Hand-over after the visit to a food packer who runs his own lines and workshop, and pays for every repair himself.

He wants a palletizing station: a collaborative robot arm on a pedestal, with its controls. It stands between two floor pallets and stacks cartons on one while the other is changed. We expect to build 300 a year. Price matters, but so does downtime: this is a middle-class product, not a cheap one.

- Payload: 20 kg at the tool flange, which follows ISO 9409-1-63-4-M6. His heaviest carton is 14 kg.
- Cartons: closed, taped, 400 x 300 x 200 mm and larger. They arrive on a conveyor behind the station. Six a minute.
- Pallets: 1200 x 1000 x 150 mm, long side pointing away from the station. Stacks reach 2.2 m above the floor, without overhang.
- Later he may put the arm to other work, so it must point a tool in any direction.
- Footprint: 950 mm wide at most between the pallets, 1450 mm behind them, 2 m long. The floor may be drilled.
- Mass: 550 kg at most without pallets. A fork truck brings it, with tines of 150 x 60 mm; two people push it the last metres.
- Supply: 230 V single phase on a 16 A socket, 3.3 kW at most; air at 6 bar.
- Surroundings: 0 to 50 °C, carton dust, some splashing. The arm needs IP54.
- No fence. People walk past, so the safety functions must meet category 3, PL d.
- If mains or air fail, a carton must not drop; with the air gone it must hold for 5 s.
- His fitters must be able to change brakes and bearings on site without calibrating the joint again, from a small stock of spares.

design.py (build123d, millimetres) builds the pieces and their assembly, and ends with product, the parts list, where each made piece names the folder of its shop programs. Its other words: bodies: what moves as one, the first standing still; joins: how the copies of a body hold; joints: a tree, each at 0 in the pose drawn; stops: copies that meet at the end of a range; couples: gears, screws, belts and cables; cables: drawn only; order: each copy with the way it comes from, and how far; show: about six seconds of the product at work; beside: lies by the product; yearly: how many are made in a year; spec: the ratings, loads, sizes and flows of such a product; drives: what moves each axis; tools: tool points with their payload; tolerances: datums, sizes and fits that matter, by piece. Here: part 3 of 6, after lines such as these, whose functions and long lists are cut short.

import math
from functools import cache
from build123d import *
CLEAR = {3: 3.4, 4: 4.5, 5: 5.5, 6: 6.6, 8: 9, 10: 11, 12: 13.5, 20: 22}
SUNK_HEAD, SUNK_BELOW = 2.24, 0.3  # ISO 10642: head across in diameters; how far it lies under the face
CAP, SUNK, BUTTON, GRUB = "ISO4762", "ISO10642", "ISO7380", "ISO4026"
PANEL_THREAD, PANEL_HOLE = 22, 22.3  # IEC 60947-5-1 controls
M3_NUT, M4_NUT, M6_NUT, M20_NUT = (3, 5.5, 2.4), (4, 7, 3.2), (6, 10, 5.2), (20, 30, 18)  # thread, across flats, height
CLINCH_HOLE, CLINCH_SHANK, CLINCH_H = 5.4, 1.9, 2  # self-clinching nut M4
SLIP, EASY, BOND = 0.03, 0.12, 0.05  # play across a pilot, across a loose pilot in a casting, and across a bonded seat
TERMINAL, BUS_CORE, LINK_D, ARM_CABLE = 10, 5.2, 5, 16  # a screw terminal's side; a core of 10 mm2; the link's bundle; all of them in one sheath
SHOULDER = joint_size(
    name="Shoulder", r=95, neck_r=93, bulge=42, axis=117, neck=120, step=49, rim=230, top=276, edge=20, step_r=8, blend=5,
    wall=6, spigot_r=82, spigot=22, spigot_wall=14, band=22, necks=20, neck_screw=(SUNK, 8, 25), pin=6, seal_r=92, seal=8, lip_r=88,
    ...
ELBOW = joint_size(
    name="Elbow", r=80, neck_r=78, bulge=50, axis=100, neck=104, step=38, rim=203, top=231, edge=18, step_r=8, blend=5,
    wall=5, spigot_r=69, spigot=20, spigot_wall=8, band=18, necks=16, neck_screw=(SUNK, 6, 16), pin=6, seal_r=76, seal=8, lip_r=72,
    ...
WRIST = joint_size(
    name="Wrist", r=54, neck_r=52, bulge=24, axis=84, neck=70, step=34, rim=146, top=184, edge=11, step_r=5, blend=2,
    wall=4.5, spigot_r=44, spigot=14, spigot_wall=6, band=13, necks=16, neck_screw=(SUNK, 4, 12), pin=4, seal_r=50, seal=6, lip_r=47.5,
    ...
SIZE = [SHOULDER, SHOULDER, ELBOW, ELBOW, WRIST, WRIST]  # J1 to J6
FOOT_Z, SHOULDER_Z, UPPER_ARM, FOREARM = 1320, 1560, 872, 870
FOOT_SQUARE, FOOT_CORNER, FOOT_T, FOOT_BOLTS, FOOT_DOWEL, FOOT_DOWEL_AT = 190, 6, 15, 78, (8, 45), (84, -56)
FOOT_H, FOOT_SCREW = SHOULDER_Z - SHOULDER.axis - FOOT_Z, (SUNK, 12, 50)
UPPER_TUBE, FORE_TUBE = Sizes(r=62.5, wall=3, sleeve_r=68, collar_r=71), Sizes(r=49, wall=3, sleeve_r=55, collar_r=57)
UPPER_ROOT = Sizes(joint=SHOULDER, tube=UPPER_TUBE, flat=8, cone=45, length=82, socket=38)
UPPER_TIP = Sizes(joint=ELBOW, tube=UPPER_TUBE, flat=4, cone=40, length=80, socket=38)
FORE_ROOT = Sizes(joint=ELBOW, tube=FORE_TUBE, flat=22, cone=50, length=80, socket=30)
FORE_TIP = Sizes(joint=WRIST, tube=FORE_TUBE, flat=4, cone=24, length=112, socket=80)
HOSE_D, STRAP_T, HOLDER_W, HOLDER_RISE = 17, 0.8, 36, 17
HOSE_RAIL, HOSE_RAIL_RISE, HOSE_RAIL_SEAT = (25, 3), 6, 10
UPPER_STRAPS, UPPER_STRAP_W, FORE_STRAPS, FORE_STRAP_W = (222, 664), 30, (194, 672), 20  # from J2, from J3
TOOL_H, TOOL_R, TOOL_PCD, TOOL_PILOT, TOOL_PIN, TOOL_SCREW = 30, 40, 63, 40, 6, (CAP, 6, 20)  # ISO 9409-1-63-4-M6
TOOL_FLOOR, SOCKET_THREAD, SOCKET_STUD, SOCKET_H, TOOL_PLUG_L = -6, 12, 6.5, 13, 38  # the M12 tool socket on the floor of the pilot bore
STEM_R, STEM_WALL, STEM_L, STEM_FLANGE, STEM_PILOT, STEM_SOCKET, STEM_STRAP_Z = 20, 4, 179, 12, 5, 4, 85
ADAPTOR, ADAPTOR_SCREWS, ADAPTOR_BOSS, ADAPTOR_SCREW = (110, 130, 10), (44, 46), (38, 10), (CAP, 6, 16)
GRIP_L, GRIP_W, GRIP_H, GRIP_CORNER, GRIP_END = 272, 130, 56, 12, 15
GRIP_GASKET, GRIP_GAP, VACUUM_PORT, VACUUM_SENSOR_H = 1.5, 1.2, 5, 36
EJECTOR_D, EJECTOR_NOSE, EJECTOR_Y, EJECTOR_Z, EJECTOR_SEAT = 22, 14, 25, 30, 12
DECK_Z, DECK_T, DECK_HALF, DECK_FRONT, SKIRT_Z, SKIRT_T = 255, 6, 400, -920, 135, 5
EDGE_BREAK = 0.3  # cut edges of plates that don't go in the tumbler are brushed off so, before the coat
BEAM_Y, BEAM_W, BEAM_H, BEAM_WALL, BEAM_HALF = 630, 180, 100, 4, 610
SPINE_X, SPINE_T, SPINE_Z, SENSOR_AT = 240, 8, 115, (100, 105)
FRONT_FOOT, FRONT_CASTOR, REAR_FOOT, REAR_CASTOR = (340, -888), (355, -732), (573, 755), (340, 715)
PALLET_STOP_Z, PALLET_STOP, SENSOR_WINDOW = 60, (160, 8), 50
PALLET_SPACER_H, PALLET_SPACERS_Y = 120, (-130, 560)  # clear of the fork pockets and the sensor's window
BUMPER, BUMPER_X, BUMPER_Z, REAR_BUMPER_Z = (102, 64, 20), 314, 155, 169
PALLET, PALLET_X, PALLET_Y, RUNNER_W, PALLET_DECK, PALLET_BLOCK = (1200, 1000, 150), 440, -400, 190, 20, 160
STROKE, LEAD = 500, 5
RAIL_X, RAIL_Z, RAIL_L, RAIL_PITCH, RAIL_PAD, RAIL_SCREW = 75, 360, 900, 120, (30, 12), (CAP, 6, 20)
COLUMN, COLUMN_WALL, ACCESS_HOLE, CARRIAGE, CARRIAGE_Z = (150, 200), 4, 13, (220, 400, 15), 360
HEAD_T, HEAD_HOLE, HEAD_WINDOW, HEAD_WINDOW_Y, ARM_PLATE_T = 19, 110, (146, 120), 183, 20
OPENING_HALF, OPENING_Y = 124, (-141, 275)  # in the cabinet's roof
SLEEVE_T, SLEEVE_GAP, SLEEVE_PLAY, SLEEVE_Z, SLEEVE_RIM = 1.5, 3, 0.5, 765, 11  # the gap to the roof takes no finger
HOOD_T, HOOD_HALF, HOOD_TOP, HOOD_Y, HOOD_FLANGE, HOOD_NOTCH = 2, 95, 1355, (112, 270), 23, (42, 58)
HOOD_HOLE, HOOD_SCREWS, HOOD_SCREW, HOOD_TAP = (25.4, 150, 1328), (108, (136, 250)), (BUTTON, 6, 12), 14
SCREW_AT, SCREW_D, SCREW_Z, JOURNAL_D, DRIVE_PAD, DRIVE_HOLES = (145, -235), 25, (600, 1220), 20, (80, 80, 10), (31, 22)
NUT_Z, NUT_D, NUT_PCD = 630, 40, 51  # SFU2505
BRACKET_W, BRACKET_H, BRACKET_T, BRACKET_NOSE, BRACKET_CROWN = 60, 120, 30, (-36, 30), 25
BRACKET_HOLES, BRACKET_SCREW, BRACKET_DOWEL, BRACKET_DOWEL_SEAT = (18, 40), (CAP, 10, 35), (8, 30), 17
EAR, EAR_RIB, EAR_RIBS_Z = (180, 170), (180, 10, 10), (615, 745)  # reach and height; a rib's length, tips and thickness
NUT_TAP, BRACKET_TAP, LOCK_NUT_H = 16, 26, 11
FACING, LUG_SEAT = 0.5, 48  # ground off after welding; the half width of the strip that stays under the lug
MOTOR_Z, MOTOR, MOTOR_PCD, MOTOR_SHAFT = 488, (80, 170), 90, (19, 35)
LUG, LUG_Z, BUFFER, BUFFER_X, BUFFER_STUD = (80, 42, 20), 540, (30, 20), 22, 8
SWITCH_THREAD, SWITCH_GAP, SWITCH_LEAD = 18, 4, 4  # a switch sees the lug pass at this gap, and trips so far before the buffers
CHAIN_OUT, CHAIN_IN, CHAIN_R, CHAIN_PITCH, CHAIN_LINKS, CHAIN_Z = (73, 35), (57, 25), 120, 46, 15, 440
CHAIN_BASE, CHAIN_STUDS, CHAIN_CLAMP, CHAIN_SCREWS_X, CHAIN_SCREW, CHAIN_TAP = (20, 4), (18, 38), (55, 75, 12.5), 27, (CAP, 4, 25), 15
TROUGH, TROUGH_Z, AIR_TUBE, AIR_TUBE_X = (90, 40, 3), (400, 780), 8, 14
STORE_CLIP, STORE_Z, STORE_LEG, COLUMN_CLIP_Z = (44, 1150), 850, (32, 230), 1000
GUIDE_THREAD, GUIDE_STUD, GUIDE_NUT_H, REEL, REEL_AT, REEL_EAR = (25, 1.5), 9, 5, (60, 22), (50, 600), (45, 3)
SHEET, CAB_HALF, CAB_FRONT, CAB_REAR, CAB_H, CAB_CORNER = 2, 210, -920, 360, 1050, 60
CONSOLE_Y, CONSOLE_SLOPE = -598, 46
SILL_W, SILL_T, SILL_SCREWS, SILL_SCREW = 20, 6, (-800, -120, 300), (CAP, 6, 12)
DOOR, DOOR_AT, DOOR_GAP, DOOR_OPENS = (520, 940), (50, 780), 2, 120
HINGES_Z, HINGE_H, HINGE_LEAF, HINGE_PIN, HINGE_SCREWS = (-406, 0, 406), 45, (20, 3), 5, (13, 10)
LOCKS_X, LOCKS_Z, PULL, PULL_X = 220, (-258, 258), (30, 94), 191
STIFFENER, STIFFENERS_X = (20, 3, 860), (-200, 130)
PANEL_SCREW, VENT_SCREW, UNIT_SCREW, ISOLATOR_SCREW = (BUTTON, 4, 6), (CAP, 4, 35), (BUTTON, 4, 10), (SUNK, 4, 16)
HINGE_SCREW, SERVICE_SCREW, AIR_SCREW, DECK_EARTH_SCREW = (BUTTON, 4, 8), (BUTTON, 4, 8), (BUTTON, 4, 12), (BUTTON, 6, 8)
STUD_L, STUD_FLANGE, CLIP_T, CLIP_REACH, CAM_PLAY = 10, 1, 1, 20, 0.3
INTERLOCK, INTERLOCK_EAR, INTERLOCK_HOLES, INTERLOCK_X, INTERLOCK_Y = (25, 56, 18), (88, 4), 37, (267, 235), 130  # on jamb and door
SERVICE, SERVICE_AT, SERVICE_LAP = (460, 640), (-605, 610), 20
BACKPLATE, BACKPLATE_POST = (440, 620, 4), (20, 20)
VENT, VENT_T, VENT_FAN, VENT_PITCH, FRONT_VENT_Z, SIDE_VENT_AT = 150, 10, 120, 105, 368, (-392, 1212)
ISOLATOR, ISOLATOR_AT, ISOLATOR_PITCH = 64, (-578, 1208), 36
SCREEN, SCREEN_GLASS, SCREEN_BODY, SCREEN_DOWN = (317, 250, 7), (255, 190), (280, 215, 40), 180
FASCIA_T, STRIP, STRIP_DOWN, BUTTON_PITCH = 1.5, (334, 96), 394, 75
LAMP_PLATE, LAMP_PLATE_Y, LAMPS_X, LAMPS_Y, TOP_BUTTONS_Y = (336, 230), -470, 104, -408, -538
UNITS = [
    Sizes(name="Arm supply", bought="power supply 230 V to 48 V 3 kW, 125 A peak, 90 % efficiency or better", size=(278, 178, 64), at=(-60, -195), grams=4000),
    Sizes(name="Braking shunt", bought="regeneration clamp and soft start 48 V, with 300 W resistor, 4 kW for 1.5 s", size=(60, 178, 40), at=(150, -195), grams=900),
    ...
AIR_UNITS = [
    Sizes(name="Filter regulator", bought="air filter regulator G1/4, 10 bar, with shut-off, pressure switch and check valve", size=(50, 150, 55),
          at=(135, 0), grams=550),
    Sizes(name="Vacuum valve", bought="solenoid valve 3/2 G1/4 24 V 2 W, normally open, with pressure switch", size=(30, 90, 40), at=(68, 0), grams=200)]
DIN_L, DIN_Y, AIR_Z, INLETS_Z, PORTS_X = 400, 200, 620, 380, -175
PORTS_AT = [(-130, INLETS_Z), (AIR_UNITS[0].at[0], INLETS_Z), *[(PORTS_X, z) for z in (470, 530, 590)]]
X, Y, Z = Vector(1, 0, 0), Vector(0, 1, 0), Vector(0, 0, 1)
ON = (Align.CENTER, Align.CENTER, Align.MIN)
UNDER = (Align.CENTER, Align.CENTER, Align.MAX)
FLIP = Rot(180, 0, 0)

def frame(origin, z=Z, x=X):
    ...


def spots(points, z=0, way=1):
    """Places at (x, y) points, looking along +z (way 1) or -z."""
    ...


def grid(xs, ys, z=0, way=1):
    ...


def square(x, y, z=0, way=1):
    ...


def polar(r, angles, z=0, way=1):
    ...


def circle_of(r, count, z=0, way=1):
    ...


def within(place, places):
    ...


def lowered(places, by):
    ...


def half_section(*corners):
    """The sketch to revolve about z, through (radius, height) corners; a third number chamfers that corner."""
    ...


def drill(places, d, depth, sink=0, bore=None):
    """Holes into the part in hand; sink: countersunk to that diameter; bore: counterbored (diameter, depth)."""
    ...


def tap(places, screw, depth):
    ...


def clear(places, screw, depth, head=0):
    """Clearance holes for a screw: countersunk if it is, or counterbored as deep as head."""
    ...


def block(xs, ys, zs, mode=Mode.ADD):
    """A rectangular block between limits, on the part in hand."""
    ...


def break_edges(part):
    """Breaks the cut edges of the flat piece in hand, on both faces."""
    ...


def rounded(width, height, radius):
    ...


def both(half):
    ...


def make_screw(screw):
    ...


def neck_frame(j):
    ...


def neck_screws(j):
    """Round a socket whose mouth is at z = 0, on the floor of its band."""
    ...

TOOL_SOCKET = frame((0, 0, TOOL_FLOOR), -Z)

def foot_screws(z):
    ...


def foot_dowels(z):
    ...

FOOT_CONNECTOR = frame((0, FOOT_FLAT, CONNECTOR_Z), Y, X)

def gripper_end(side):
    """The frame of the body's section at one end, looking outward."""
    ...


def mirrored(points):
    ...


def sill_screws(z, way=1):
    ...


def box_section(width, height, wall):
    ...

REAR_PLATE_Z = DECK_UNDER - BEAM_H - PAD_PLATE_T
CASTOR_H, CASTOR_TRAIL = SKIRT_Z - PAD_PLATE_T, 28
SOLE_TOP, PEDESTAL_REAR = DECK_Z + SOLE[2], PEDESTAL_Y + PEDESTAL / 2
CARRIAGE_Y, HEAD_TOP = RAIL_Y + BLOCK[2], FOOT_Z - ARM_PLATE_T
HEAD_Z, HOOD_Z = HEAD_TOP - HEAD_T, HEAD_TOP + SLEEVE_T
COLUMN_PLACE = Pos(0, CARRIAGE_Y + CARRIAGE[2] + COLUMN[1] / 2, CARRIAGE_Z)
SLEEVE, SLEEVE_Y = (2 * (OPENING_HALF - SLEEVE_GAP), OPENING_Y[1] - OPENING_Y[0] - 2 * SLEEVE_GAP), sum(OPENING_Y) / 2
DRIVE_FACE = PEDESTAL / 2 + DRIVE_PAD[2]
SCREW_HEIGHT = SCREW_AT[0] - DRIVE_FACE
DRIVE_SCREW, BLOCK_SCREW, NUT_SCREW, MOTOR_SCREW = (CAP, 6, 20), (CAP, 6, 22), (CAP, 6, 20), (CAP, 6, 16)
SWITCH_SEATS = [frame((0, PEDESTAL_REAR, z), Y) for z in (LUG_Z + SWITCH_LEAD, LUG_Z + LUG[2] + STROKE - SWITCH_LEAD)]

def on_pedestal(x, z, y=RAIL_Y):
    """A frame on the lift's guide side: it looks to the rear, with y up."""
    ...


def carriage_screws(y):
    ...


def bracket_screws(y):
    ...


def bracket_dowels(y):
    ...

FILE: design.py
def make_ear_rib():
    """Stands on the lift plate's ear and against the column's side."""
    (length, tip, thick), reach = EAR_RIB, EAR[0] - COLUMN[0] / 2
    with BuildPart() as part:
        with BuildSketch():
            Polygon((0, 0), (reach, 0), (reach, tip), (tip, length), (0, length), align=None)
        extrude(amount=thick)
    return part.part


def column_holes():
    """In both walls, over the blocks' inner screws."""
    rear = [Pos(0, 0, -CARRIAGE_Z) * p for p in carriage_screws(COLUMN[1] / 2) if abs(p.position.X) < RAIL_X]
    return rear + within(Rot(0, 0, 180), rear)


def make_column():
    with BuildPart() as part:
        extrude(box_section(*COLUMN, COLUMN_WALL), HEAD_Z - CARRIAGE_Z)
        drill(column_holes(), ACCESS_HOLE, COLUMN_WALL + 1)
    return part.part


def buffer_seats():
    return grid(both(BUFFER_X), [0])


def make_stop_block(tapped):
    """The carriage's lug."""
    with BuildPart() as part:
        Box(*LUG, align=UNDER)
        if tapped:
            drill(buffer_seats(), BUFFER_STUD, LUG[2])
    return part.part


def make_buffer():
    with BuildPart() as part:
        revolve(half_section((0, -15), (BUFFER_STUD / 2, -15), (BUFFER_STUD / 2, 0), (BUFFER[0] / 2, 0), (BUFFER[0] / 2, BUFFER[1], 2), (0, BUFFER[1])), Axis.Z)
    return part.part


def hood_screws(z):
    return grid(both(HOOD_SCREWS[0]), HOOD_SCREWS[1], z)


def make_column_head():
    inset = 2 * (SLEEVE_T + SLEEVE_PLAY)
    with BuildPart() as part:
        with BuildSketch():
            with Locations((0, SLEEVE_Y)):
                RectangleRounded(SLEEVE[0] - inset, SLEEVE[1] - inset, 3)
            with Locations((0, HEAD_WINDOW_Y)):
                RectangleRounded(*HEAD_WINDOW, 15, mode=Mode.SUBTRACT)
            Circle(HEAD_HOLE / 2, mode=Mode.SUBTRACT)
        extrude(amount=HEAD_T)
        tap(foot_screws(HEAD_T), FOOT_SCREW, HEAD_T)
        drill(foot_dowels(HEAD_T), FOOT_DOWEL[0], HEAD_T)
        tap(hood_screws(HEAD_T), HOOD_SCREW, HEAD_T)
    return part.part


def make_arm_plate():
    with BuildPart() as part:
        with BuildSketch():
            RectangleRounded(FOOT_SQUARE, FOOT_SQUARE, FOOT_CORNER)
        extrude(amount=ARM_PLATE_T)
        drill(foot_screws(ARM_PLATE_T), CLEAR[FOOT_SCREW[1]], ARM_PLATE_T)
        drill(foot_dowels(ARM_PLATE_T), FOOT_DOWEL[0] + BOND, ARM_PLATE_T)
    return part.part


def make_sleeve_half():
    """The sleeve fills the roof's opening over the whole stroke: nothing gets under the head, or down to rails and screw.."""
    width, length = SLEEVE
    with BuildPart() as part:
        with BuildSketch():
            RectangleRounded(width, length, 2 * SLEEVE_T)
            RectangleRounded(width - 2 * SLEEVE_T, length - 2 * SLEEVE_T, SLEEVE_T, mode=Mode.SUBTRACT)
            split(bisect_by=Plane.YZ)
        extrude(amount=HEAD_TOP - SLEEVE_Z)
    return part.part


def make_sleeve_lid():
    """The dark rim round the arm plate; the sleeve hangs from it."""
    half, (front, rear) = SLEEVE[0] / 2 - SLEEVE_RIM, [SLEEVE_Y + y for y in both(SLEEVE[1] / 2 - SLEEVE_RIM)]
    shoulder, inside = HOOD_Y[0] - 4, HOOD_HALF - HOOD_T
    with BuildPart() as part:
        with BuildSketch() as outline:
            side = [(half, front), (half, shoulder), (inside, shoulder), (inside, rear)]
            with Locations((0, SLEEVE_Y)):
                RectangleRounded(*SLEEVE, 2 * SLEEVE_T)
            Polygon(*side, *[(-x, y) for x, y in reversed(side)], align=None, mode=Mode.SUBTRACT)
            fillet(outline.face().inner_wires()[0].vertices(), 3)
        extrude(amount=SLEEVE_T)
        clear(hood_screws(SLEEVE_T), HOOD_SCREW, SLEEVE_T)
    return part.part


def hood_notch():
    """Round the arm's connector.."""
    width, depth = HOOD_NOTCH
    return Pos(0, HOOD_Y[0]) * rounded(width, 2 * depth, 8)


def make_cable_hood():
    """A top hat over plug and hose where they leave the sleeve; it stands on z = 0."""
    top, inside, brim = HOOD_TOP - HOOD_Z, HOOD_HALF - HOOD_T, HOOD_HALF + HOOD_FLANGE
    with BuildPart() as part:
        with BuildSketch(Plane.XZ.offset(-HOOD_Y[1])) as hat:
            half = [(inside, top - HOOD_T), (inside, 0), (brim, 0), (brim, HOOD_T), (HOOD_HALF, HOOD_T), (HOOD_HALF, top)]
            Polygon(*half, *[(-x, y) for x, y in reversed(half)], align=None)
            for bends, radius in (((half[0], half[4]), HOOD_T), ((half[1], half[5]), 2 * HOOD_T)):
                fillet(hat.vertices().filter_by(lambda v: (round(abs(v.X), 3), round(v.Y, 3)) in bends), radius)
        extrude(amount=HOOD_Y[1] - HOOD_Y[0])
        extrude(hood_notch(), top, mode=Mode.SUBTRACT)
        clear(hood_screws(HOOD_T), HOOD_SCREW, HOOD_T)
        drill([frame((HOOD_HALF, HOOD_HOLE[1], HOOD_HOLE[2] - HOOD_Z), X, Y)], HOOD_HOLE[0], HOOD_T)
    return part.part


def drive_screws(z, height):
    """On the pedestal's right side, for a bearing unit at that height; z above the pad."""
    return within(frame((DRIVE_FACE, SCREW_AT[1], height), X, Y), square(*DRIVE_HOLES, z))


def make_drive_pad():
    with BuildPart() as part:
        Box(*DRIVE_PAD, align=UNDER)
        tap(square(*DRIVE_HOLES), DRIVE_SCREW, DRIVE_PAD[2])
    return part.part


ON_SCREW = Pos(*SCREW_AT, 0)


def make_bearing_unit(height, bearing, with_motor):
    """A ball screw's support unit round the screw's axis."""
    with BuildPart() as part:
        block((-SCREW_HEIGHT, 12 - SCREW_HEIGHT), both(40), (height - 32, height + 32))
        block((-SCREW_HEIGHT, 26), both(24), bearing)
        if with_motor:
            for side in (1, -1):
                block((-SCREW_HEIGHT, 20), (side * 21, side * 24), (MOTOR_Z, bearing[0]))
            block(both(MOTOR[0] / 2), both(MOTOR[0] / 2), (MOTOR_Z, MOTOR_Z + 12))
            drill(spots([(0, 0)], MOTOR_Z, -1), 40, 12, bore=(70, 3.5))
            tap(circle_of(MOTOR_PCD / 2, 4, MOTOR_Z, -1), MOTOR_SCREW, 12)
        drill(spots([(0, 0)], bearing[1]), JOURNAL_D + 10.1, bearing[1] - bearing[0])
        clear(within(ON_SCREW.inverse(), drive_screws(12, height)), DRIVE_SCREW, 12)
    return part.part


FIXED_BEARING, FREE_BEARING = (SCREW_Z[0] - 35, SCREW_Z[0]), (SCREW_Z[1], SCREW_Z[1] + 24)
LOCK_NUT_Z = FIXED_BEARING[0] - LOCK_NUT_H


def make_ball_screw():
    with BuildPart() as part:
        low, journal = MOTOR_Z + MOTOR_SHAFT[1] + 3, JOURNAL_D / 2
        revolve(half_section((0, low), (7.5, low, 0.5), (7.5, LOCK_NUT_Z), (journal, LOCK_NUT_Z, 0.5), (journal, SCREW_Z[0]), (SCREW_D / 2, SCREW_Z[0]),
                             (SCREW_D / 2, SCREW_Z[1]), (journal, SCREW_Z[1]), (journal, FREE_BEARING[1], 0.5), (0, FREE_BEARING[1])), Axis.Z)
    return part.part


def nut_screws(z, way=-1):
    return polar(NUT_PCD / 2, (45, 135, 225, 315), z, way)


def make_ball_nut():
    with BuildPart() as part:
        bore, body = SCREW_D / 2 + 0.05, (NUT_D - SLIP) / 2
        revolve(half_section((bore, -10), (31, -10), (31, 0), (body, 0), (body, 41, 0.5), (bore, 41)), Axis.Z)
        clear(nut_screws(-10), NUT_SCREW, 10)
    return part.part


def bracket_outline(stock=0):
    """From the side; stock stands on the nut's seat and on the foot."""
    (nose, knee), foot = BRACKET_NOSE, CARRIAGE_Y - SCREW_AT[1]
    with BuildSketch() as outline:
        Polygon((nose, -stock), (foot + stock, -stock), (foot + stock, BRACKET_H), (foot - BRACKET_CROWN, BRACKET_H), (knee, BRACKET_T), (nose, BRACKET_T),
                align=None)
        fillet(outline.vertices().filter_by(lambda v: v.Y > 0 and v.X < foot), 10)
    return outline.sketch


def make_nut_bracket():
    """Its origin is on the ball screw's axis.."""
    home = (ON_SCREW * Pos(0, 0, NUT_Z)).inverse()
    with BuildPart() as part:
        extrude(Plane.YZ * bracket_outline(), BRACKET_W / 2, both=True)
        drill(spots([(0, 0)], 0, -1), NUT_D, BRACKET_T, sink=NUT_D + 1)
        tap(nut_screws(0), NUT_SCREW, NUT_TAP)
        tap(within(home, bracket_screws(CARRIAGE_Y)), BRACKET_SCREW, BRACKET_TAP)
        drill(within(home, bracket_dowels(CARRIAGE_Y)), BRACKET_DOWEL[0], BRACKET_DOWEL_SEAT)
    return part.part


COLUMN_REAR = COLUMN_PLACE.position.Y + COLUMN[1] / 2
CHAIN_AXIS = CHAIN_OUT[1] / 2  # above an end's seat
CHAIN_ENDS = [on_pedestal(0, CHAIN_Z, COLUMN_REAR), frame((0, COLUMN_REAR + 2 * (CHAIN_AXIS + CHAIN_R), CHAIN_Z + STROKE / 2), -Y)]  # moving, fixed
CHAIN_DROP = (CHAIN_LINKS * CHAIN_PITCH - math.pi * CHAIN_R + STROKE / 2) / 2  # from the fixed end down to the bend


def chain_studs(z):
    return grid(both(CHAIN_STUDS[0]), [CHAIN_STUDS[1]], z)


def chain_screws(z):
    return grid(both(CHAIN_SCREWS_X), [sum(CHAIN_CLAMP[:2]) / 2], z)


def cut_chain_grips():
    """The ribbed bores of an end's clamp: the arm cable in the middle, the air tube to either side."""
    for d, xs in ((ARM_CABLE, [0]), (AIR_TUBE, both(AIR_TUBE_X))):
        drill([frame((x, CHAIN_CLAMP[1], CHAIN_AXIS), Y) for x in xs], d, CHAIN_CLAMP[1] - CHAIN_CLAMP[0])


def make_chain_end():
    """It sits on z = 0 with its pivot over the origin."""
    half, leaf, (base, thick), end = CHAIN_OUT[0] / 2, (CHAIN_OUT[0] - CHAIN_IN[0]) / 4, CHAIN_BASE, CHAIN_CLAMP[1]
    with BuildPart() as part:
        with BuildSketch(Plane.YZ.offset(-half), Plane.YZ.offset(half - leaf)), Locations((0, CHAIN_AXIS)):
            Circle(CHAIN_AXIS)
            Rectangle(CHAIN_CLAMP[0], CHAIN_OUT[1], align=(Align.MIN, Align.CENTER))
        extrude(amount=leaf)
        block(both(half), (base, end), (0, thick))
        block(both(half), (CHAIN_CLAMP[0], end), (0, CHAIN_AXIS))
        cut_chain_grips()
        drill([p * FLIP for p in chain_studs(0)], CLEAR[M6_NUT[0]], thick, bore=(13, STUD_FLANGE + 0.2))
        tap(chain_screws(CHAIN_AXIS), CHAIN_SCREW, CHAIN_TAP)
    return part.part


def make_chain_clamp():
    start, end, thick = CHAIN_CLAMP
    with BuildPart() as part:
        block(both(CHAIN_OUT[0] / 2), (start, end), (CHAIN_AXIS, CHAIN_AXIS + thick))
        cut_chain_grips()
        clear(chain_screws(CHAIN_AXIS + thick), CHAIN_SCREW, thick)
    return part.part


def make_energy_chain():
    """The links, in the frame of their fixed end; they are drawn as one, as they lie with the lift down"""
    with BuildLine() as run:
        turn = [(0, -CHAIN_DROP, CHAIN_AXIS + z) for z in (0, 2 * CHAIN_R)]
        Line((0, 0, CHAIN_AXIS), turn[0])
        ThreePointArc(turn[0], (0, -CHAIN_DROP - CHAIN_R, CHAIN_AXIS + CHAIN_R), turn[1])
        Line(turn[1], (0, -STROKE / 2, CHAIN_AXIS + 2 * CHAIN_R))
    pins, leaf = [run.wire() @ (n / CHAIN_LINKS) for n in range(CHAIN_LINKS + 1)], (CHAIN_OUT[0] - CHAIN_IN[0]) / 4
    with BuildPart() as part:
        add(make_chain_end())
        for n, (a, b) in enumerate(zip(pins, pins[1:])):
            link, half = Plane((a + b) / 2, x_dir=b - a, z_dir=X), CHAIN_IN[0] / 2 + leaf * (n % 2)
            with BuildSketch(link.offset(half), link.offset(-half - leaf)):
                SlotCenterToCenter((b - a).length, CHAIN_OUT[1])
            extrude(amount=leaf)
            with BuildSketch(link), Locations([(0, y) for y in both(CHAIN_IN[1] / 2 + 2)]):
                Rectangle(8, 4)
            extrude(amount=half, both=True)
    return part.part


def make_trough():
    """Backs and guides the chain's fixed leg."""
    width, height, wall = TROUGH
    with BuildPart() as part:
        block(both(width / 2), (0, height), TROUGH_Z)
        block(both(width / 2 - wall), (wall, height), TROUGH_Z, Mode.SUBTRACT)
    return part.part


def make_hose_guide():
    """Flared at both ends, so the conduit slides through it; z = 0 is the hood's outside."""
    r, bore = GUIDE_THREAD[0] / 2, HOSE_D / 2 + 1
    with BuildPart() as part:
        revolve(half_section((bore, -5), (bore + 1.5, -GUIDE_STUD), (r, -GUIDE_STUD, 0.5), (r, 0), (17, 0), (17, 5, 1), (bore + 4, 5), (bore + 1, 3), (bore, 0)),
                Axis.Z)
    return part.part


def make_hose_reel():
    """Its ear is over the origin, and its cord leaves toward +y.."""
    (d, depth), (reach, thick) = REEL, REEL_EAR
    with BuildPart() as part:
        with Locations((0, reach)):
            Cylinder(d / 2, depth, align=ON)
        chamfer(part.edges().group_by(Axis.Z)[-1], 2)
        block(both(10), (-10, reach), (0, thick))
        drill(spots([(0, 0)], thick), CLEAR[M6_NUT[0]], thick)
    return part.part


def make_coupling():
    with BuildPart() as part:
        z0, step, z1 = MOTOR_Z + 15, MOTOR_Z + MOTOR_SHAFT[1] + 1.5, LOCK_NUT_Z - 3
        revolve(half_section((MOTOR_SHAFT[0] / 2 - 0.01, z0), (19, z0, 1), (19, z1, 1), (7.49, z1), (7.49, step), (MOTOR_SHAFT[0] / 2 - 0.01, step)), Axis.Z)
    return part.part


def make_lift_motor():
    """80 mm servo."""
    size, length = MOTOR
    with BuildPart() as part:
        Box(size, size, length, align=UNDER)
        with Locations(circle_of(MOTOR_PCD / 2 + 6, 4, -8)):
            Cylinder(13, length, align=UNDER, mode=Mode.SUBTRACT)
        Cylinder((70 - SLIP) / 2, 3, align=ON)
        drill(spots([(0, 0)], 3), MOTOR_SHAFT[0] + 0.1, 63)
        clear(circle_of(MOTOR_PCD / 2, 4, -8, -1), MOTOR_SCREW, 8)
        block(both(12), (-size / 2 - 14, -size / 2), (-150, -110))
    return part.part


def make_lift_motor_shaft():
    with BuildPart() as part:
        revolve(half_section((0, -59.9), (MOTOR_SHAFT[0] / 2, -59.9), (MOTOR_SHAFT[0] / 2, MOTOR_SHAFT[1], 0.5), (0, MOTOR_SHAFT[1])), Axis.Z)
    return part.part


# ================================================================ cabinet; its sheets are built with the deck at z = 0
ON_DECK = Pos(0, 0, DECK_Z)
TILT = math.radians(CONSOLE_SLOPE)
CONSOLE = frame((0, CONSOLE_Y, DECK_Z + CAB_H), (0, -math.sin(TILT), math.cos(TILT)))
ROOF = Pos(0, 0, DECK_Z + CAB_H)
CREASE = SHEET * math.tan(TILT / 2)  # the underside's crease lies so far behind the outside's


def right_side(y, z):
    return frame((CAB_HALF, y, z), X, Y)


def left_side(y, z):
    return frame((-CAB_HALF, y, z), -X, -Y)


DOOR_PLACE, SERVICE_PLACE, ISOLATOR_PLACE = right_side(*DOOR_AT), left_side(*SERVICE_AT), right_side(*ISOLATOR_AT)
VENTS = [frame((0, CAB_FRONT, FRONT_VENT_Z), -Y), right_side(*SIDE_VENT_AT)]
HINGES = [DOOR_PLACE * Pos(-(DOOR[0] + DOOR_GAP) / 2, z, HINGE_PIN) for z in HINGES_Z]
LOCKS = [DOOR_PLACE * Pos(LOCKS_X, z, 0) for z in LOCKS_Z]
SCREEN_PLACE, STRIP_PLACE = CONSOLE * Pos(0, -SCREEN_DOWN, 0), CONSOLE * Pos(0, -STRIP_DOWN, 0)
STRIP_BUTTONS = grid([(k - 1.5) * BUTTON_PITCH for k in range(4)], [-7], FASCIA_T)
LAMP_PLATE_PLACE = ROOF * Pos(0, LAMP_PLATE_Y, 0)
LAMPS, TOP_BUTTONS = (grid(both(LAMPS_X), [y - LAMP_PLATE_Y], FASCIA_T) for y in (LAMPS_Y, TOP_BUTTONS_Y))
BACKPLATE_PLACE = frame((CAB_HALF - SHEET - BACKPLATE_POST[1] - BACKPLATE[2], *SERVICE_AT), -X, -Y)
EARTH_SCREW_AT = Pos(165, 280, 0)
REAR_INSIDE = frame((0, CAB_REAR - SHEET, AIR_Z), -Y)
PORTS = [frame((x, CAB_REAR, z), Y) for x, z in PORTS_AT]
BRAKE_KEY = left_side(*ISOLATOR_AT)  # beside the screen, on which the joint is chosen
INTERLOCKS = [DOOR_PLACE * frame((x, INTERLOCK_Y, -sheets * SHEET), -Z) for x, sheets in zip(INTERLOCK_X, (2, 1))]
# Earth studs on rear wall, door and service panel
STUDS = [frame((-180, CAB_REAR - SHEET, INLETS_Z), -Y), DOOR_PLACE * frame((-150, -410, -SHEET), -Z), SERVICE_PLACE * frame((-190, -280, 0), -Z)]
# Studs for the arm cable's clips on rear wall and column, for the hose's clip and for its reel
CLIP_STUDS = [frame((-170, CAB_REAR - SHEET, 820), -Y), frame((-CLIP_REACH, COLUMN_REAR, COLUMN_CLIP_Z), Y), frame((STORE_CLIP[0], COLUMN_REAR, STORE_CLIP[1]), Y),
              on_pedestal(*REEL_AT, COLUMN_REAR)]
CLIPS = lowered(CLIP_STUDS, -STUD_FLANGE)


def hinge_screws(side, z):
    """In a hinge's frame: side -1 on the cabinet, 1 on the door; z above the sheet."""
    return grid([side * HINGE_SCREWS[0]], both(HINGE_SCREWS[1]), z - HINGE_PIN)

def vent_screws(z, way=1):
    return square(VENT_PITCH / 2, VENT_PITCH / 2, z, way)


def isolator_screws(z):
    return square(ISOLATOR_PITCH / 2 + 6, ISOLATOR_PITCH / 2 + 6, z)


def service_screws(z):
    return grid(both((SERVICE[0] + SERVICE_LAP) / 2), (-SERVICE[1] / 2, 0, SERVICE[1] / 2), z)


def screen_screws(z, way):
    return square(SCREEN[0] / 2 - 9, SCREEN[1] / 2 - 9, z, way)


def backplate_screws(z):
    return square(BACKPLATE[0] / 2 - 14, BACKPLATE[1] / 2 - 14, z)


def unit_screws(u, z):
    return grid([0], both(u.size[1] / 2 + 7), z)


def air_screws(z):
    return [p for u in AIR_UNITS for p in within(Pos(*u.at), unit_screws(u, z))]


def din_screws(z):
    return grid(both(DIN_L / 2 - 8), [DIN_Y], z)


def backplate_threads():
    return [p for u in UNITS for p in within(Pos(*u.at), unit_screws(u, 0))] + din_screws(0) + [EARTH_SCREW_AT]


def cabinet_plan(inset):
    with BuildSketch() as plan:
        with Locations((0, CAB_FRONT + inset)):
            Rectangle(2 * (CAB_HALF - inset), CAB_REAR - CAB_FRONT - 2 * inset, align=(Align.CENTER, Align.MIN))
        fillet(plan.vertices().group_by(Axis.Y)[0], CAB_CORNER - inset)
    return plan.sketch


def wrap_sheet():
    """Both sides and the front, in one sheet, as it is cut and rolled."""
    under = CAB_H - SHEET
    with BuildPart() as form:
        with BuildSketch(Plane.YZ) as side:
            front = under - (CONSOLE_Y + CREASE - CAB_FRONT + 1) * math.tan(TILT)
            Polygon((CAB_FRONT - 1, 0), (CAB_REAR, 0), (CAB_REAR, under), (CONSOLE_Y + CREASE, under), (CAB_FRONT - 1, front), align=None)
            fillet(side.vertices().group_by(Axis.Y)[-1].sort_by(Axis.X)[0], 2 * SHEET)
        extrude(amount=CAB_HALF + 1, both=True)
        extrude(cabinet_plan(0), CAB_H, mode=Mode.INTERSECT)
    walls = [f for f in form.faces() if abs(f.normal_at().Z) < 0.01 and f.normal_at().Y < 0.5]
    down = ON_DECK.inverse()
    with BuildPart() as part:
        for wall in walls:
            add(Solid.thicken(wall, -SHEET))
        with BuildSketch(Plane(down * DOOR_PLACE)):
            RectangleRounded(DOOR[0] + 2 * DOOR_GAP, DOOR[1] + 2 * DOOR_GAP, 3 + DOOR_GAP)
        with BuildSketch(Plane(down * SERVICE_PLACE)):
            RectangleRounded(*SERVICE, 10)
        extrude(amount=-SHEET, mode=Mode.SUBTRACT)
        drill(within(down, VENTS), VENT_FAN - 4, SHEET)
        clear([down * v * p for v in VENTS for p in vent_screws(0)], VENT_SCREW, SHEET)
        drill(within(down, [ISOLATOR_PLACE, BRAKE_KEY]), PANEL_HOLE, SHEET)
        drill(within(down * ISOLATOR_PLACE, isolator_screws(0)), CLEAR[ISOLATOR_SCREW[1]], SHEET)
        drill([down * h * p for h in HINGES for p in hinge_screws(-1, 0)] + within(down * SERVICE_PLACE, service_screws(0)), CLINCH_HOLE, SHEET)
    return part.part


def make_cabinet_wrap():
    """Its lower and rear edges are broken, and those of the doorway and the service opening."""
    with BuildPart() as part:
        add(wrap_sheet())
        left, *_, right = part.faces().filter_by(Plane.YZ).sort_by(Axis.X)
        lower = [edge for edge in part.edges().group_by(Axis.Z)[0] if edge.length > 2 * SHEET]
        rear = [side.edges().sort_by(Axis.Y)[-1] for side in (left, right)]
        openings = [edge for side in (left, right) for edge in side.inner_wires().sort_by(SortBy.LENGTH)[-1].edges()]
        chamfer(lower + rear + openings, EDGE_BREAK)
    return part.part


def top_sheet():
    """Roof and console, in one sheet, as it is cut and bent."""
    down, tangent = ON_DECK.inverse(), 2 * CREASE
    slope_l, stretch = (CONSOLE_Y + CREASE - CAB_FRONT) / math.cos(TILT) + CREASE, 1 / math.cos(TILT)
    with BuildPart() as part:
        block(both(CAB_HALF), (CONSOLE_Y + tangent, CAB_REAR), (CAB_H - SHEET, CAB_H))
        bend_axis = Axis((0, CONSOLE_Y + tangent, CAB_H - 2 * SHEET), X)
        revolve(part.faces().sort_by(Axis.Y)[0], bend_axis, CONSOLE_SLOPE)
        with BuildSketch(Plane(down * CONSOLE)):
            corner_y = CAB_CORNER * stretch - slope_l
            with Locations((0, -tangent)):
                Rectangle(2 * CAB_HALF, -corner_y - tangent, align=(Align.CENTER, Align.MAX))
                Rectangle(2 * (CAB_HALF - CAB_CORNER), slope_l - tangent, align=(Align.CENTER, Align.MAX))
            with Locations([(x, corner_y) for x in both(CAB_HALF - CAB_CORNER)]):
                Ellipse(CAB_CORNER * stretch, CAB_CORNER, rotation=90)
        extrude(amount=-SHEET)
        with BuildSketch(Plane(down * ROOF)), Locations((0, sum(OPENING_Y) / 2)):
            RectangleRounded(2 * OPENING_HALF, OPENING_Y[1] - OPENING_Y[0], 5)
        with BuildSketch(Plane(down * SCREEN_PLACE)):
            RectangleRounded(SCREEN_BODY[0] + 3, SCREEN_BODY[1] + 3, 2)
        extrude(amount=-SHEET, mode=Mode.SUBTRACT)
        clear(within(down * SCREEN_PLACE, screen_screws(0, 1)), PANEL_SCREW, SHEET)
        drill(lowered(within(down * STRIP_PLACE, STRIP_BUTTONS) + within(down * LAMP_PLATE_PLACE, LAMPS + TOP_BUTTONS), FASCIA_T), PANEL_HOLE, SHEET)
    return part.part


def make_cabinet_top():
    """The edges of its upper side are broken: round the outline, and round the lift's opening."""
    with BuildPart() as part:
        add(top_sheet())
        console, bend, roof = part.faces().filter_by(lambda f: f.normal_at().Z > 0.5 and f.bounding_box().max.X > CAB_HALF - 1).sort_by(Axis.Z)
        outline = [edge for face in (console, bend, roof) for edge in face.outer_wire().edges()]
        opening = roof.inner_wires().sort_by(SortBy.LENGTH)[-1]
        chamfer([edge for edge in outline if outline.count(edge) == 1] + opening.edges(), EDGE_BREAK)
    return part.part


def make_rear_wall():
    """Its origin is on its inside, at the height of the air units.."""
    with BuildPart() as part:
        block(both(CAB_HALF - SHEET), (DECK_Z - AIR_Z, DECK_Z + CAB_H - SHEET - AIR_Z), (-SHEET, 0))
        drill(spots([(x, z - AIR_Z) for x, z in PORTS_AT]), PANEL_HOLE, SHEET)
        clear(air_screws(0), AIR_SCREW, SHEET)
    return part.part


def make_sill():
    with BuildPart() as part:
        with BuildSketch():
            add(cabinet_plan(SHEET))
            add(cabinet_plan(SHEET + SILL_W), mode=Mode.SUBTRACT)
        extrude(amount=SILL_T)
        tap(sill_screws(SILL_T), SILL_SCREW, SILL_T)
    return part.part


def make_jamb():
    """The door shuts on it at the top, at the bottom and on the lock side.."""
    with BuildPart() as part:
        with BuildSketch(Plane.XY.offset(-SHEET)):
            with Locations((30, 0)):
                RectangleRounded(DOOR[0] - 12, DOOR[1] + 48, 3)
            with Locations((-20, 0)):
                RectangleRounded(DOOR[0] + 20, DOOR[1] - 20, 5, mode=Mode.SUBTRACT)
        extrude(amount=-SHEET)
    return part.part


def make_door():
    with BuildPart() as part:
        with BuildSketch():
            RectangleRounded(*DOOR, 3)
            with Locations((PULL_X, 0)):
                RectangleRounded(*PULL, 2, mode=Mode.SUBTRACT)
        extrude(amount=-SHEET)
        break_edges(part)
        drill(grid([LOCKS_X], LOCKS_Z), 19.2, SHEET)
        drill([DOOR_PLACE.inverse() * h * p for h in HINGES for p in hinge_screws(1, 0)], CLINCH_HOLE, SHEET)
    return part.part


def make_stiffener():
    leg, wall, length = STIFFENER
    with BuildPart() as part:
        with BuildSketch():
            Polygon((0, 0), (leg, 0), (leg, wall), (wall, wall), (wall, leg), (0, leg), align=None)
        extrude(amount=length / 2, both=True)
    return part.part


def make_hinge_leaf(side):
    """side -1: the cabinet's leaf, with the pin and two lugs that stop the door; 1: the door's. The pin lies along y."""
    (width, thick), r, third, lug = HINGE_LEAF, HINGE_PIN - 1, HINGE_H / 6, 6
    with BuildPart() as part:
        block((side * (r + 0.3), side * width), both(HINGE_H / 2 - (lug + 1) * (side > 0)), (-HINGE_PIN, thick - HINGE_PIN))
        for y0, y1 in [(0.1 - third, third - 0.1)] if side > 0 else [(-3 * third, -third), (third, 3 * third)]:
            block((0, side * width / 2), (y0, y1), (0.5 - HINGE_PIN, thick - HINGE_PIN))
            with Locations((0, (y0 + y1) / 2, 0)):
                Cylinder(r, y1 - y0, rotation=(90, 0, 0))
        Cylinder(2 + 0.03 * (side > 0), HINGE_H, rotation=(90, 0, 0), mode=Mode.SUBTRACT if side > 0 else Mode.ADD)
        if side < 0:
            face = [Vector(x, -HINGE_PIN).rotate(Axis.Z, DOOR_OPENS) for x in (3, 8)]
            with BuildSketch(Plane.XZ.offset(HINGE_H / 2 - lug), Plane.XZ.offset(-HINGE_H / 2)):
                Polygon((-9, -3), (0, -3), *[(p.X, p.Y) for p in face], (-4, 8), align=None)
            extrude(amount=lug)
        clear(hinge_screws(side, thick), HINGE_SCREW, thick)
    return part.part


def make_lock_body():
    with BuildPart() as part:
        revolve(half_section((6.03, 5), (13, 5, 2), (13, 0), (9.5, 0), (9.5, -14), (6.03, -14)), Axis.Z)
    return part.part


def make_lock_spindle():
    with BuildPart() as part:
        revolve(half_section((0, 4.5), (6, 4.5), (6, -14.5), (0, -14.5)), Axis.Z)
        block(both(4), both(4), (-16.5, -14.5))
        block(both(4), both(1), (1, 4.5), Mode.SUBTRACT)
        tap(spots([(0, 0)], -16.5, -1), PANEL_SCREW, 8)
    return part.part


def make_lock_cam():
    with BuildPart() as part:
        with BuildSketch(Plane.XZ):
            grip = -2 * SHEET - CAM_PLAY
            Polygon((-9, -18), (21, -18), (21, grip - 3), (44, grip - 3), (44, grip), (18, grip), (18, -14.5), (-9, -14.5), align=None)
        extrude(amount=9, both=True)
        block(both(4.02), both(4.02), (-16.6, -14), Mode.SUBTRACT)
        clear(spots([(0, 0)], -18, -1), PANEL_SCREW, 2)
    return part.part


def make_door_pull():
    """A snap-in pocket; barbs on its long walls catch behind the door."""
    (width, height), depth = PULL, 16
    with BuildPart() as part:
        with BuildSketch():
            RectangleRounded(width + 6, height + 6, 3)
        extrude(amount=1)
        with BuildSketch():
            RectangleRounded(width - 0.2, height - 0.2, 2)
        extrude(amount=-depth)
        with BuildSketch(Plane.XZ):
            Polygon((-width / 2 - 0.5, -SHEET), (1 - width / 2, -SHEET - 5), (width / 2 - 1, -SHEET - 5), (width / 2 + 0.5, -SHEET), align=None)
        extrude(amount=10, both=True)
        block(both(width / 2 - 1.4), both(height / 2 - 1.4), (1.3 - depth, 1), Mode.SUBTRACT)
    return part.part


def make_service_panel():
    with BuildPart() as part:
        with BuildSketch():
            RectangleRounded(SERVICE[0] + 2 * SERVICE_LAP, SERVICE[1] + 2 * SERVICE_LAP, 8)
        extrude(amount=SHEET)
        break_edges(part)
        clear(service_screws(SHEET), SERVICE_SCREW, SHEET)
    return part.part


def make_fascia(size, holes):
    with BuildPart() as part:
        with BuildSketch():
            RectangleRounded(*size, 5)
        extrude(amount=FASCIA_T)
        break_edges(part)
        drill(holes, PANEL_HOLE, FASCIA_T)
    return part.part


def make_screen():
    with BuildPart() as part:
        with BuildSketch():
            RectangleRounded(SCREEN[0], SCREEN[1], 4)
        extrude(amount=SCREEN[2])
        Box(*SCREEN_BODY, align=UNDER)
        block(both(SCREEN_GLASS[0] / 2 + 1), both(SCREEN_GLASS[1] / 2 + 1), (SCREEN[2] - 2, SCREEN[2]), Mode.SUBTRACT)
        tap(screen_screws(0, -1), PANEL_SCREW, 5.5)
    return part.part


def make_screen_glass():
    with BuildPart() as part:
        block(both(SCREEN_GLASS[0] / 2), both(SCREEN_GLASS[1] / 2), (SCREEN[2] - 1.5, SCREEN[2] - 0.5))
    return part.part


def make_screen_tape():
    with BuildPart() as part:
        for inset, mode in ((0, Mode.ADD), (5, Mode.SUBTRACT)):
            block(both(SCREEN_GLASS[0] / 2 - inset), both(SCREEN_GLASS[1] / 2 - inset), (SCREEN[2] - 2, SCREEN[2] - 1.5), mode)
    return part.part


CONTROL_DEPTH = 38


def make_control(*head):
    """A 22 mm panel control with that half section above the panel."""
    with BuildPart() as part:
        revolve(half_section((0, -CONTROL_DEPTH), (PANEL_THREAD / 2, -CONTROL_DEPTH, 1), (PANEL_THREAD / 2, 0), *head, (0, head[-1][1])), Axis.Z)
    return part.part


def make_push_button():
    return make_control((12.5, 0), (12.5, 1), (10, 3), (8, 3), (8, 2), (7.5, 2), (7.5, 3.5))


def make_stop_button():
    return make_control((15, 0), (15, 9), (9, 9), (9, 13), (19, 13), (19, 20), (15, 24), (8, 25))


def make_key_switch():
    with BuildPart() as part:
        add(make_control((14, 0), (14, 4), (9, 5), (9, 12)))
        block(both(1), both(4), (2, 12), Mode.SUBTRACT)
    return part.part


def make_lamp_base():
    return make_control((25, 0), (25, 24))


def make_lamp_dome():
    with BuildPart() as part:
        Cylinder(24, 10, align=ON)
        with Locations((0, 0, 10)):
            Sphere(24, arc_size1=0, align=ON)
    return part.part


def make_inlet(r, length):
    return make_control((15, 0), (15, 6), (r, 6), (r, length))


def make_vent():
    """Louvred filter unit."""
    with BuildPart() as part:
        Box(VENT, VENT, VENT_T, align=ON)
        chamfer(part.edges().filter_by(Axis.Z), 2)
        slats = [(k - 5) * 13 for k in range(11)]
        with BuildSketch(Plane.YZ), Locations([(y, VENT_T) for y in slats]):
            Polygon((-3, 0), (0, -2), (0, -4), (3, -4), (3, 0), align=None)
        extrude(amount=VENT / 2, both=True, mode=Mode.SUBTRACT)
        for y in slats[1:-1]:
            block(both(VENT / 2 - 5 if abs(y) < VENT_PITCH / 2 - 8 else VENT_PITCH / 2 - 8), (y, y + 3), (0, VENT_T), Mode.SUBTRACT)
        tap(vent_screws(0, -1), VENT_SCREW, 5.5)
    return part.part


def make_isolator_plate():
    with BuildPart() as part:
        with BuildSketch():
            RectangleRounded(ISOLATOR, ISOLATOR, 4)
            Circle(10.03, mode=Mode.SUBTRACT)
        extrude(amount=6)
        clear(isolator_screws(6), ISOLATOR_SCREW, 6)
    return part.part


def make_isolator_handle():
    with BuildPart() as part:
        revolve(half_section((0, -SHEET - 10), (10, -SHEET - 10, 1), (10, 6), (23, 6), (17, 26), (0, 26)), Axis.Z)
        with BuildSketch(Plane.XZ):
            Polygon((-24, 6), (24, 6), (22, 46), (-14, 46), align=None)
            with Locations((6, 36)):
                Circle(4, mode=Mode.SUBTRACT)
        extrude(amount=5, both=True)
    return part.part


def make_isolator_switch():
    with BuildPart() as part:
        block(both(30), both(30), (-SHEET - 60, -SHEET))
        tap(isolator_screws(-SHEET), ISOLATOR_SCREW, 11)
        drill(spots([(0, 0)], -SHEET), 20.06, 10)
    return part.part


def make_backplate():
    """z = 0 is the face that carries the units.."""
    with BuildPart() as part:
        with BuildSketch():
            RectangleRounded(BACKPLATE[0], BACKPLATE[1], 5)
        extrude(amount=-BACKPLATE[2])
        clear(backplate_screws(0), HOOD_SCREW, BACKPLATE[2])
        tap(backplate_threads(), UNIT_SCREW, BACKPLATE[2])
    return part.part


def make_backplate_post():
    d, length = BACKPLATE_POST
    with BuildPart() as part:
        Cylinder(d / 2, length, align=UNDER)
        tap(spots([(0, 0)]), HOOD_SCREW, HOOD_TAP)
    return part.part


UNIT_EAR = 5


def make_unit(u):
    """A bought unit with a mounting ear at each end and a terminal strip.."""
    width, height, depth = u.size
    with BuildPart() as part:
        Box(width, height, depth, align=ON)
        chamfer(part.edges().group_by(Axis.Z)[-1], 2)
        Box(24, height + 28, UNIT_EAR, align=ON)
        block(both(0.4 * width), (height / 2 - 22, height / 2 - 8), (depth, depth + 8))
        clear(unit_screws(u, UNIT_EAR), UNIT_SCREW, UNIT_EAR)
    return part.part


def make_din_rail():
    """EN 60715 top hat, 35 x 7.5.."""
    with BuildPart() as part:
        with BuildSketch(Plane.YZ):
            half = [(13.5, 0), (13.5, 6.5), (17.5, 6.5), (17.5, 7.5), (12.5, 7.5), (12.5, 1)]
            Polygon(*half, *[(-x, y) for x, y in reversed(half)], align=None)
        extrude(amount=DIN_L / 2, both=True)
        clear(within(Pos(0, -DIN_Y, 0), din_screws(1)), PANEL_SCREW, 1)
    return part.part


def make_module(m):
    """A unit for the top hat rail, whose two catches hook behind its flanges.."""
    width, height, depth = m.size
    with BuildPart() as part:
        block(both(width / 2), both(height / 2), (7.5, 0.7 * depth))
        block(both(width / 2), both(22.5), (7.5, depth))
        for side in (1, -1):
            with BuildSketch(Plane.YZ):
                Polygon(*[(side * y, z) for y, z in ((17.55, 20), (17.55, 6.45), (17, 6.45), (17.9, 3.5), (19, 3.5), (19, 20))][::side], align=None)
            extrude(amount=width / 2 - 4, both=True)
    return part.part


def make_stud(d=M6_NUT[0]):
    with BuildPart() as part:
        r, top = d / 2, STUD_FLANGE + STUD_L
        revolve(half_section((0, 0), (d, 0), (d, STUD_FLANGE), (r, STUD_FLANGE), (r, top, 0.5), (0, top)), Axis.Z)
    return part.part


def make_cable_clip(bore):
    with BuildPart() as part:
        with BuildSketch(Plane.XZ):
            with Locations((-7, 0)):
                Rectangle(CLIP_REACH + 7, CLIP_T, align=(Align.MIN, Align.MIN))
            with Locations((CLIP_REACH, CLIP_T + bore / 2)):
                Circle(bore / 2 + CLIP_T - 0.1)
                Circle(bore / 2, mode=Mode.SUBTRACT)
        extrude(amount=7, both=True)
        drill(spots([(0, 0)], CLIP_T), CLEAR[M6_NUT[0]], CLIP_T)
    return part.part


def interlock_studs(z):
    return grid([0], both(INTERLOCK_HOLES), z)


def make_interlock():
    """The door's coded safety switch, and its actuator.."""
    with BuildPart() as part:
        Box(*INTERLOCK, align=ON)
        chamfer(part.edges().group_by(Axis.Z)[-1], 1.5)
        Box(INTERLOCK[0], *INTERLOCK_EAR, align=ON)
        drill([p * FLIP for p in interlock_studs(0)], CLEAR[M4_NUT[0]], INTERLOCK_EAR[1], bore=(9, STUD_FLANGE + 0.2))
    return part.part


def make_grommet(hole, wall):
    with BuildPart() as part:
        r = hole / 2
        revolve(half_section((r - 3.5, -2), (r, -2), (r + 1, 0), (r, 0), (r, wall), (r + 3, wall), (r + 3, wall + 1.5), (r - 3.5, wall + 1.5)), Axis.Z)
    return part.part


# ================================================================ where everything stands
HERE = [Location()]
UPPER_X, ELBOW_Z = -SHOULDER.neck - SHOULDER.axis, SHOULDER_Z + UPPER_ARM
FORE_X = UPPER_X + ELBOW.axis + ELBOW.neck
WRIST_X = FORE_X - WRIST.axis - WRIST.neck
JOINT = [frame((0, 0, FOOT_Z + FOOT_H), Z, -X), frame((-SHOULDER.neck, 0, SHOULDER_Z), -X, Z),
         frame((UPPER_X + ELBOW.axis, 0, ELBOW_Z), -X, -Z), frame((FORE_X, ELBOW.axis, ELBOW_Z), -Y, -X),
         frame((FORE_X - WRIST.axis, FOREARM, ELBOW_Z), X, -Y), frame((WRIST_X, FOREARM, ELBOW_Z - WRIST.axis), Z, X)]
FITTINGS = [(UPPER_ROOT, JOINT[1] * neck_frame(SHOULDER)), (UPPER_TIP, JOINT[2] * neck_frame(ELBOW)), (FORE_ROOT, JOINT[3] * FLIP),
            (FORE_TIP, JOINT[4] * neck_frame(WRIST))]
TUBE_SEATS = [place * Pos(0, 0, f.length - f.socket) for f, place in FITTINGS]
UPPER_L, FORE_L = (round((TUBE_SEATS[k].position - TUBE_SEATS[k + 1].position).length) for k in (0, 2))
NECKS = [place * neck_frame(j) for place, j in zip(JOINT, SIZE)]
# The eight screwed sockets, from the foot outward, and the body that each belongs to
SOCKETS = [(SHOULDER, JOINT[0], "lift"), (SHOULDER, NECKS[0], "shoulder"), (SHOULDER, NECKS[1], "upper arm"), (ELBOW, NECKS[2], "upper arm"),
           (ELBOW, NECKS[3], "elbow"), (ELBOW, JOINT[3], "forearm"), (WRIST, NECKS[4], "forearm"), (WRIST, NECKS[5], "wrist")]
OUTPUTS = [JOINT[0], JOINT[1], NECKS[3], JOINT[3], NECKS[5], JOINT[5]]  # each output flange stands with its slot on its socket's pin
TOOL_FACE = JOINT[5] * Pos(0, 0, -TOOL_H)
STEM_PLACE = TOOL_FACE * Pos(0, 0, STEM_SOCKET - STEM_FLANGE - STEM_L)
ADAPTOR_PLACE = STEM_PLACE * Pos(0, 0, STEM_SOCKET - ADAPTOR_BOSS[1] - ADAPTOR[2])
GRIPPER = ADAPTOR_PLACE * Pos(0, 0, -GRIP_H)
END_PLATES = [GRIPPER * gripper_end(side) * Pos(0, 0, GRIP_GAP) for side in (-1, 1)]
EJECTORS = [GRIPPER * frame((0, y, EJECTOR_Z), X, Z) for y in both(EJECTOR_Y)]
VACUUM_SENSOR = GRIPPER * Pos(0, 0, GRIP_H)
TOOL_PLUG, SENSOR_PLUG = JOINT[5] * TOOL_SOCKET * Pos(0, 0, SOCKET_H), VACUUM_SENSOR * Pos(0, 0, VACUUM_SENSOR_H)
UPPER_HOLDERS = [frame((UPPER_X, 0, SHOULDER_Z + z), way, -Y) for z, way in zip(UPPER_STRAPS, (Z, -Z))]
FORE_HOLDERS = [frame((FORE_X, y, ELBOW_Z), way, Z) for y, way in zip(FORE_STRAPS, (Y, -Y))]
UPPER_RAIL = UPPER_HOLDERS[0] * Pos(UPPER_TUBE.r + HOSE_RAIL_RISE, 0, (UPPER_STRAPS[1] - UPPER_STRAPS[0]) / 2)
FORE_RAIL = FORE_HOLDERS[0] * Pos(FORE_TUBE.r + HOSE_RAIL_RISE, 0, (FORE_STRAPS[1] - FORE_STRAPS[0]) / 2)
STEM_HOLDER, STEM_STRAP_W = TOOL_FACE * Pos(0, 0, -STEM_STRAP_Z) * Rot(0, 0, 150), 12
BUMPERS = [frame((x, DECK_FRONT, BUMPER_Z), -Y) for x in both(BUMPER_X)] + [frame((s * BEAM_HALF, BEAM_Y + BEAM_W / 2, REAR_BUMPER_Z), X * s, Y * s)
                                                                            for s in (-1, 1)]
FEET = mirrored([FRONT_FOOT]) + mirrored([REAR_FOOT])
FOOT_SEATS = spots(FEET[:2], CASTOR_H) + spots(FEET[2:], REAR_PLATE_Z)
PADS = [Pos(*foot) * Rot(0, 0, 90 * (foot[0] < 0)) for foot in FEET]
CASTORS = [Pos(x, y, CASTOR_H) * Rot(0, 0, 180 * (y < 0)) for x, y in mirrored([FRONT_CASTOR]) + mirrored([REAR_CASTOR])]
PALLET_STOPS = [frame((x, BEAM_Y + PALLET_STOP[1], 0), -Y) for x in both(PALLET_X + PALLET_STOP[0] / 2)[::-1]]
PALLET_SPACERS = [Pos(s * (DECK_HALF + PALLET_X) / 2, y, PALLET_STOP_Z) for s in (1, -1) for y in PALLET_SPACERS_Y]
PALLET_SENSORS = [frame((s * (SPINE_X + SPINE_T / 2), *SENSOR_AT), X * s, Y) for s in (1, -1)]
RAILS = [on_pedestal(x, RAIL_Z + RAIL_L / 2) for x in both(RAIL_X)]
STOPS = [frame((0, PEDESTAL_REAR + LUG[1] / 2, z), Z * way) for z, way in ((LUG_Z - BUFFER[1], 1), (LUG_Z + LUG[2] + STROKE + BUFFER[1], -1))]
SWITCHES = lowered(SWITCH_SEATS, PEDESTAL_REAR + SWITCH_GAP + LUG[1] + FACING - CARRIAGE_Y)
CONNECTOR, HOSE_GUIDE = Pos(0, 0, FOOT_Z) * FOOT_CONNECTOR, frame((HOOD_HALF, *HOOD_HOLE[1:]), X, Y)
LIFT_MOTOR, BALL_NUT = ON_SCREW * Pos(0, 0, MOTOR_Z), ON_SCREW * Pos(0, 0, NUT_Z)
CONTROLS = within(STRIP_PLACE, STRIP_BUTTONS) + within(LAMP_PLATE_PLACE, TOP_BUTTONS + LAMPS)  # stop, five buttons, two lamps
WALL_CONTROLS = [*PORTS, BRAKE_KEY]
UNIT_PLACES = {u.name: BACKPLATE_PLACE * Pos(*u.at) for u in UNITS} | {u.name: REAR_INSIDE * Pos(*u.at) for u in AIR_UNITS}
LEGEND_T, PANEL_NUT_H = 1, 4


def fitted(j, piece, places=HERE):
    """Copies of a piece in both joints of one size."""
    return [JOINT[k] * p * piece for k in range(6) if SIZE[k] is j for p in places]


def on_output(j, piece, places=HERE):
    """The same, for what turns with the output flange."""
    return [OUTPUTS[k] * p * piece for k in range(6) if SIZE[k] is j for p in places]


def everywhere(piece, places, stage=None):
    """Copies of a piece in every joint, or in those with that power stage; places(j) says where."""
    return [JOINT[k] * p * piece for k, j in enumerate(SIZE) if stage in (None, j.stage) for p in places(j)]


def at(piece, places):
    return [p * piece for p in places]


def screws(screw, places):
    return at(make_screw(screw), lowered(places, SUNK_BELOW * (screw[0] == SUNK)))


def joint_screws(j, screw, places):
    return screws(screw, [JOINT[k] * p for k in range(6) if SIZE[k] is j for p in places])


def shared_screws(screw, places):
    return screws(screw, [JOINT[k] * p for k, j in enumerate(SIZE) for p in places(j)])


def socket_screws(j):
    return screws(j.neck_screw, [place * p for size, place, _ in SOCKETS if size is j for p in neck_screws(j)])
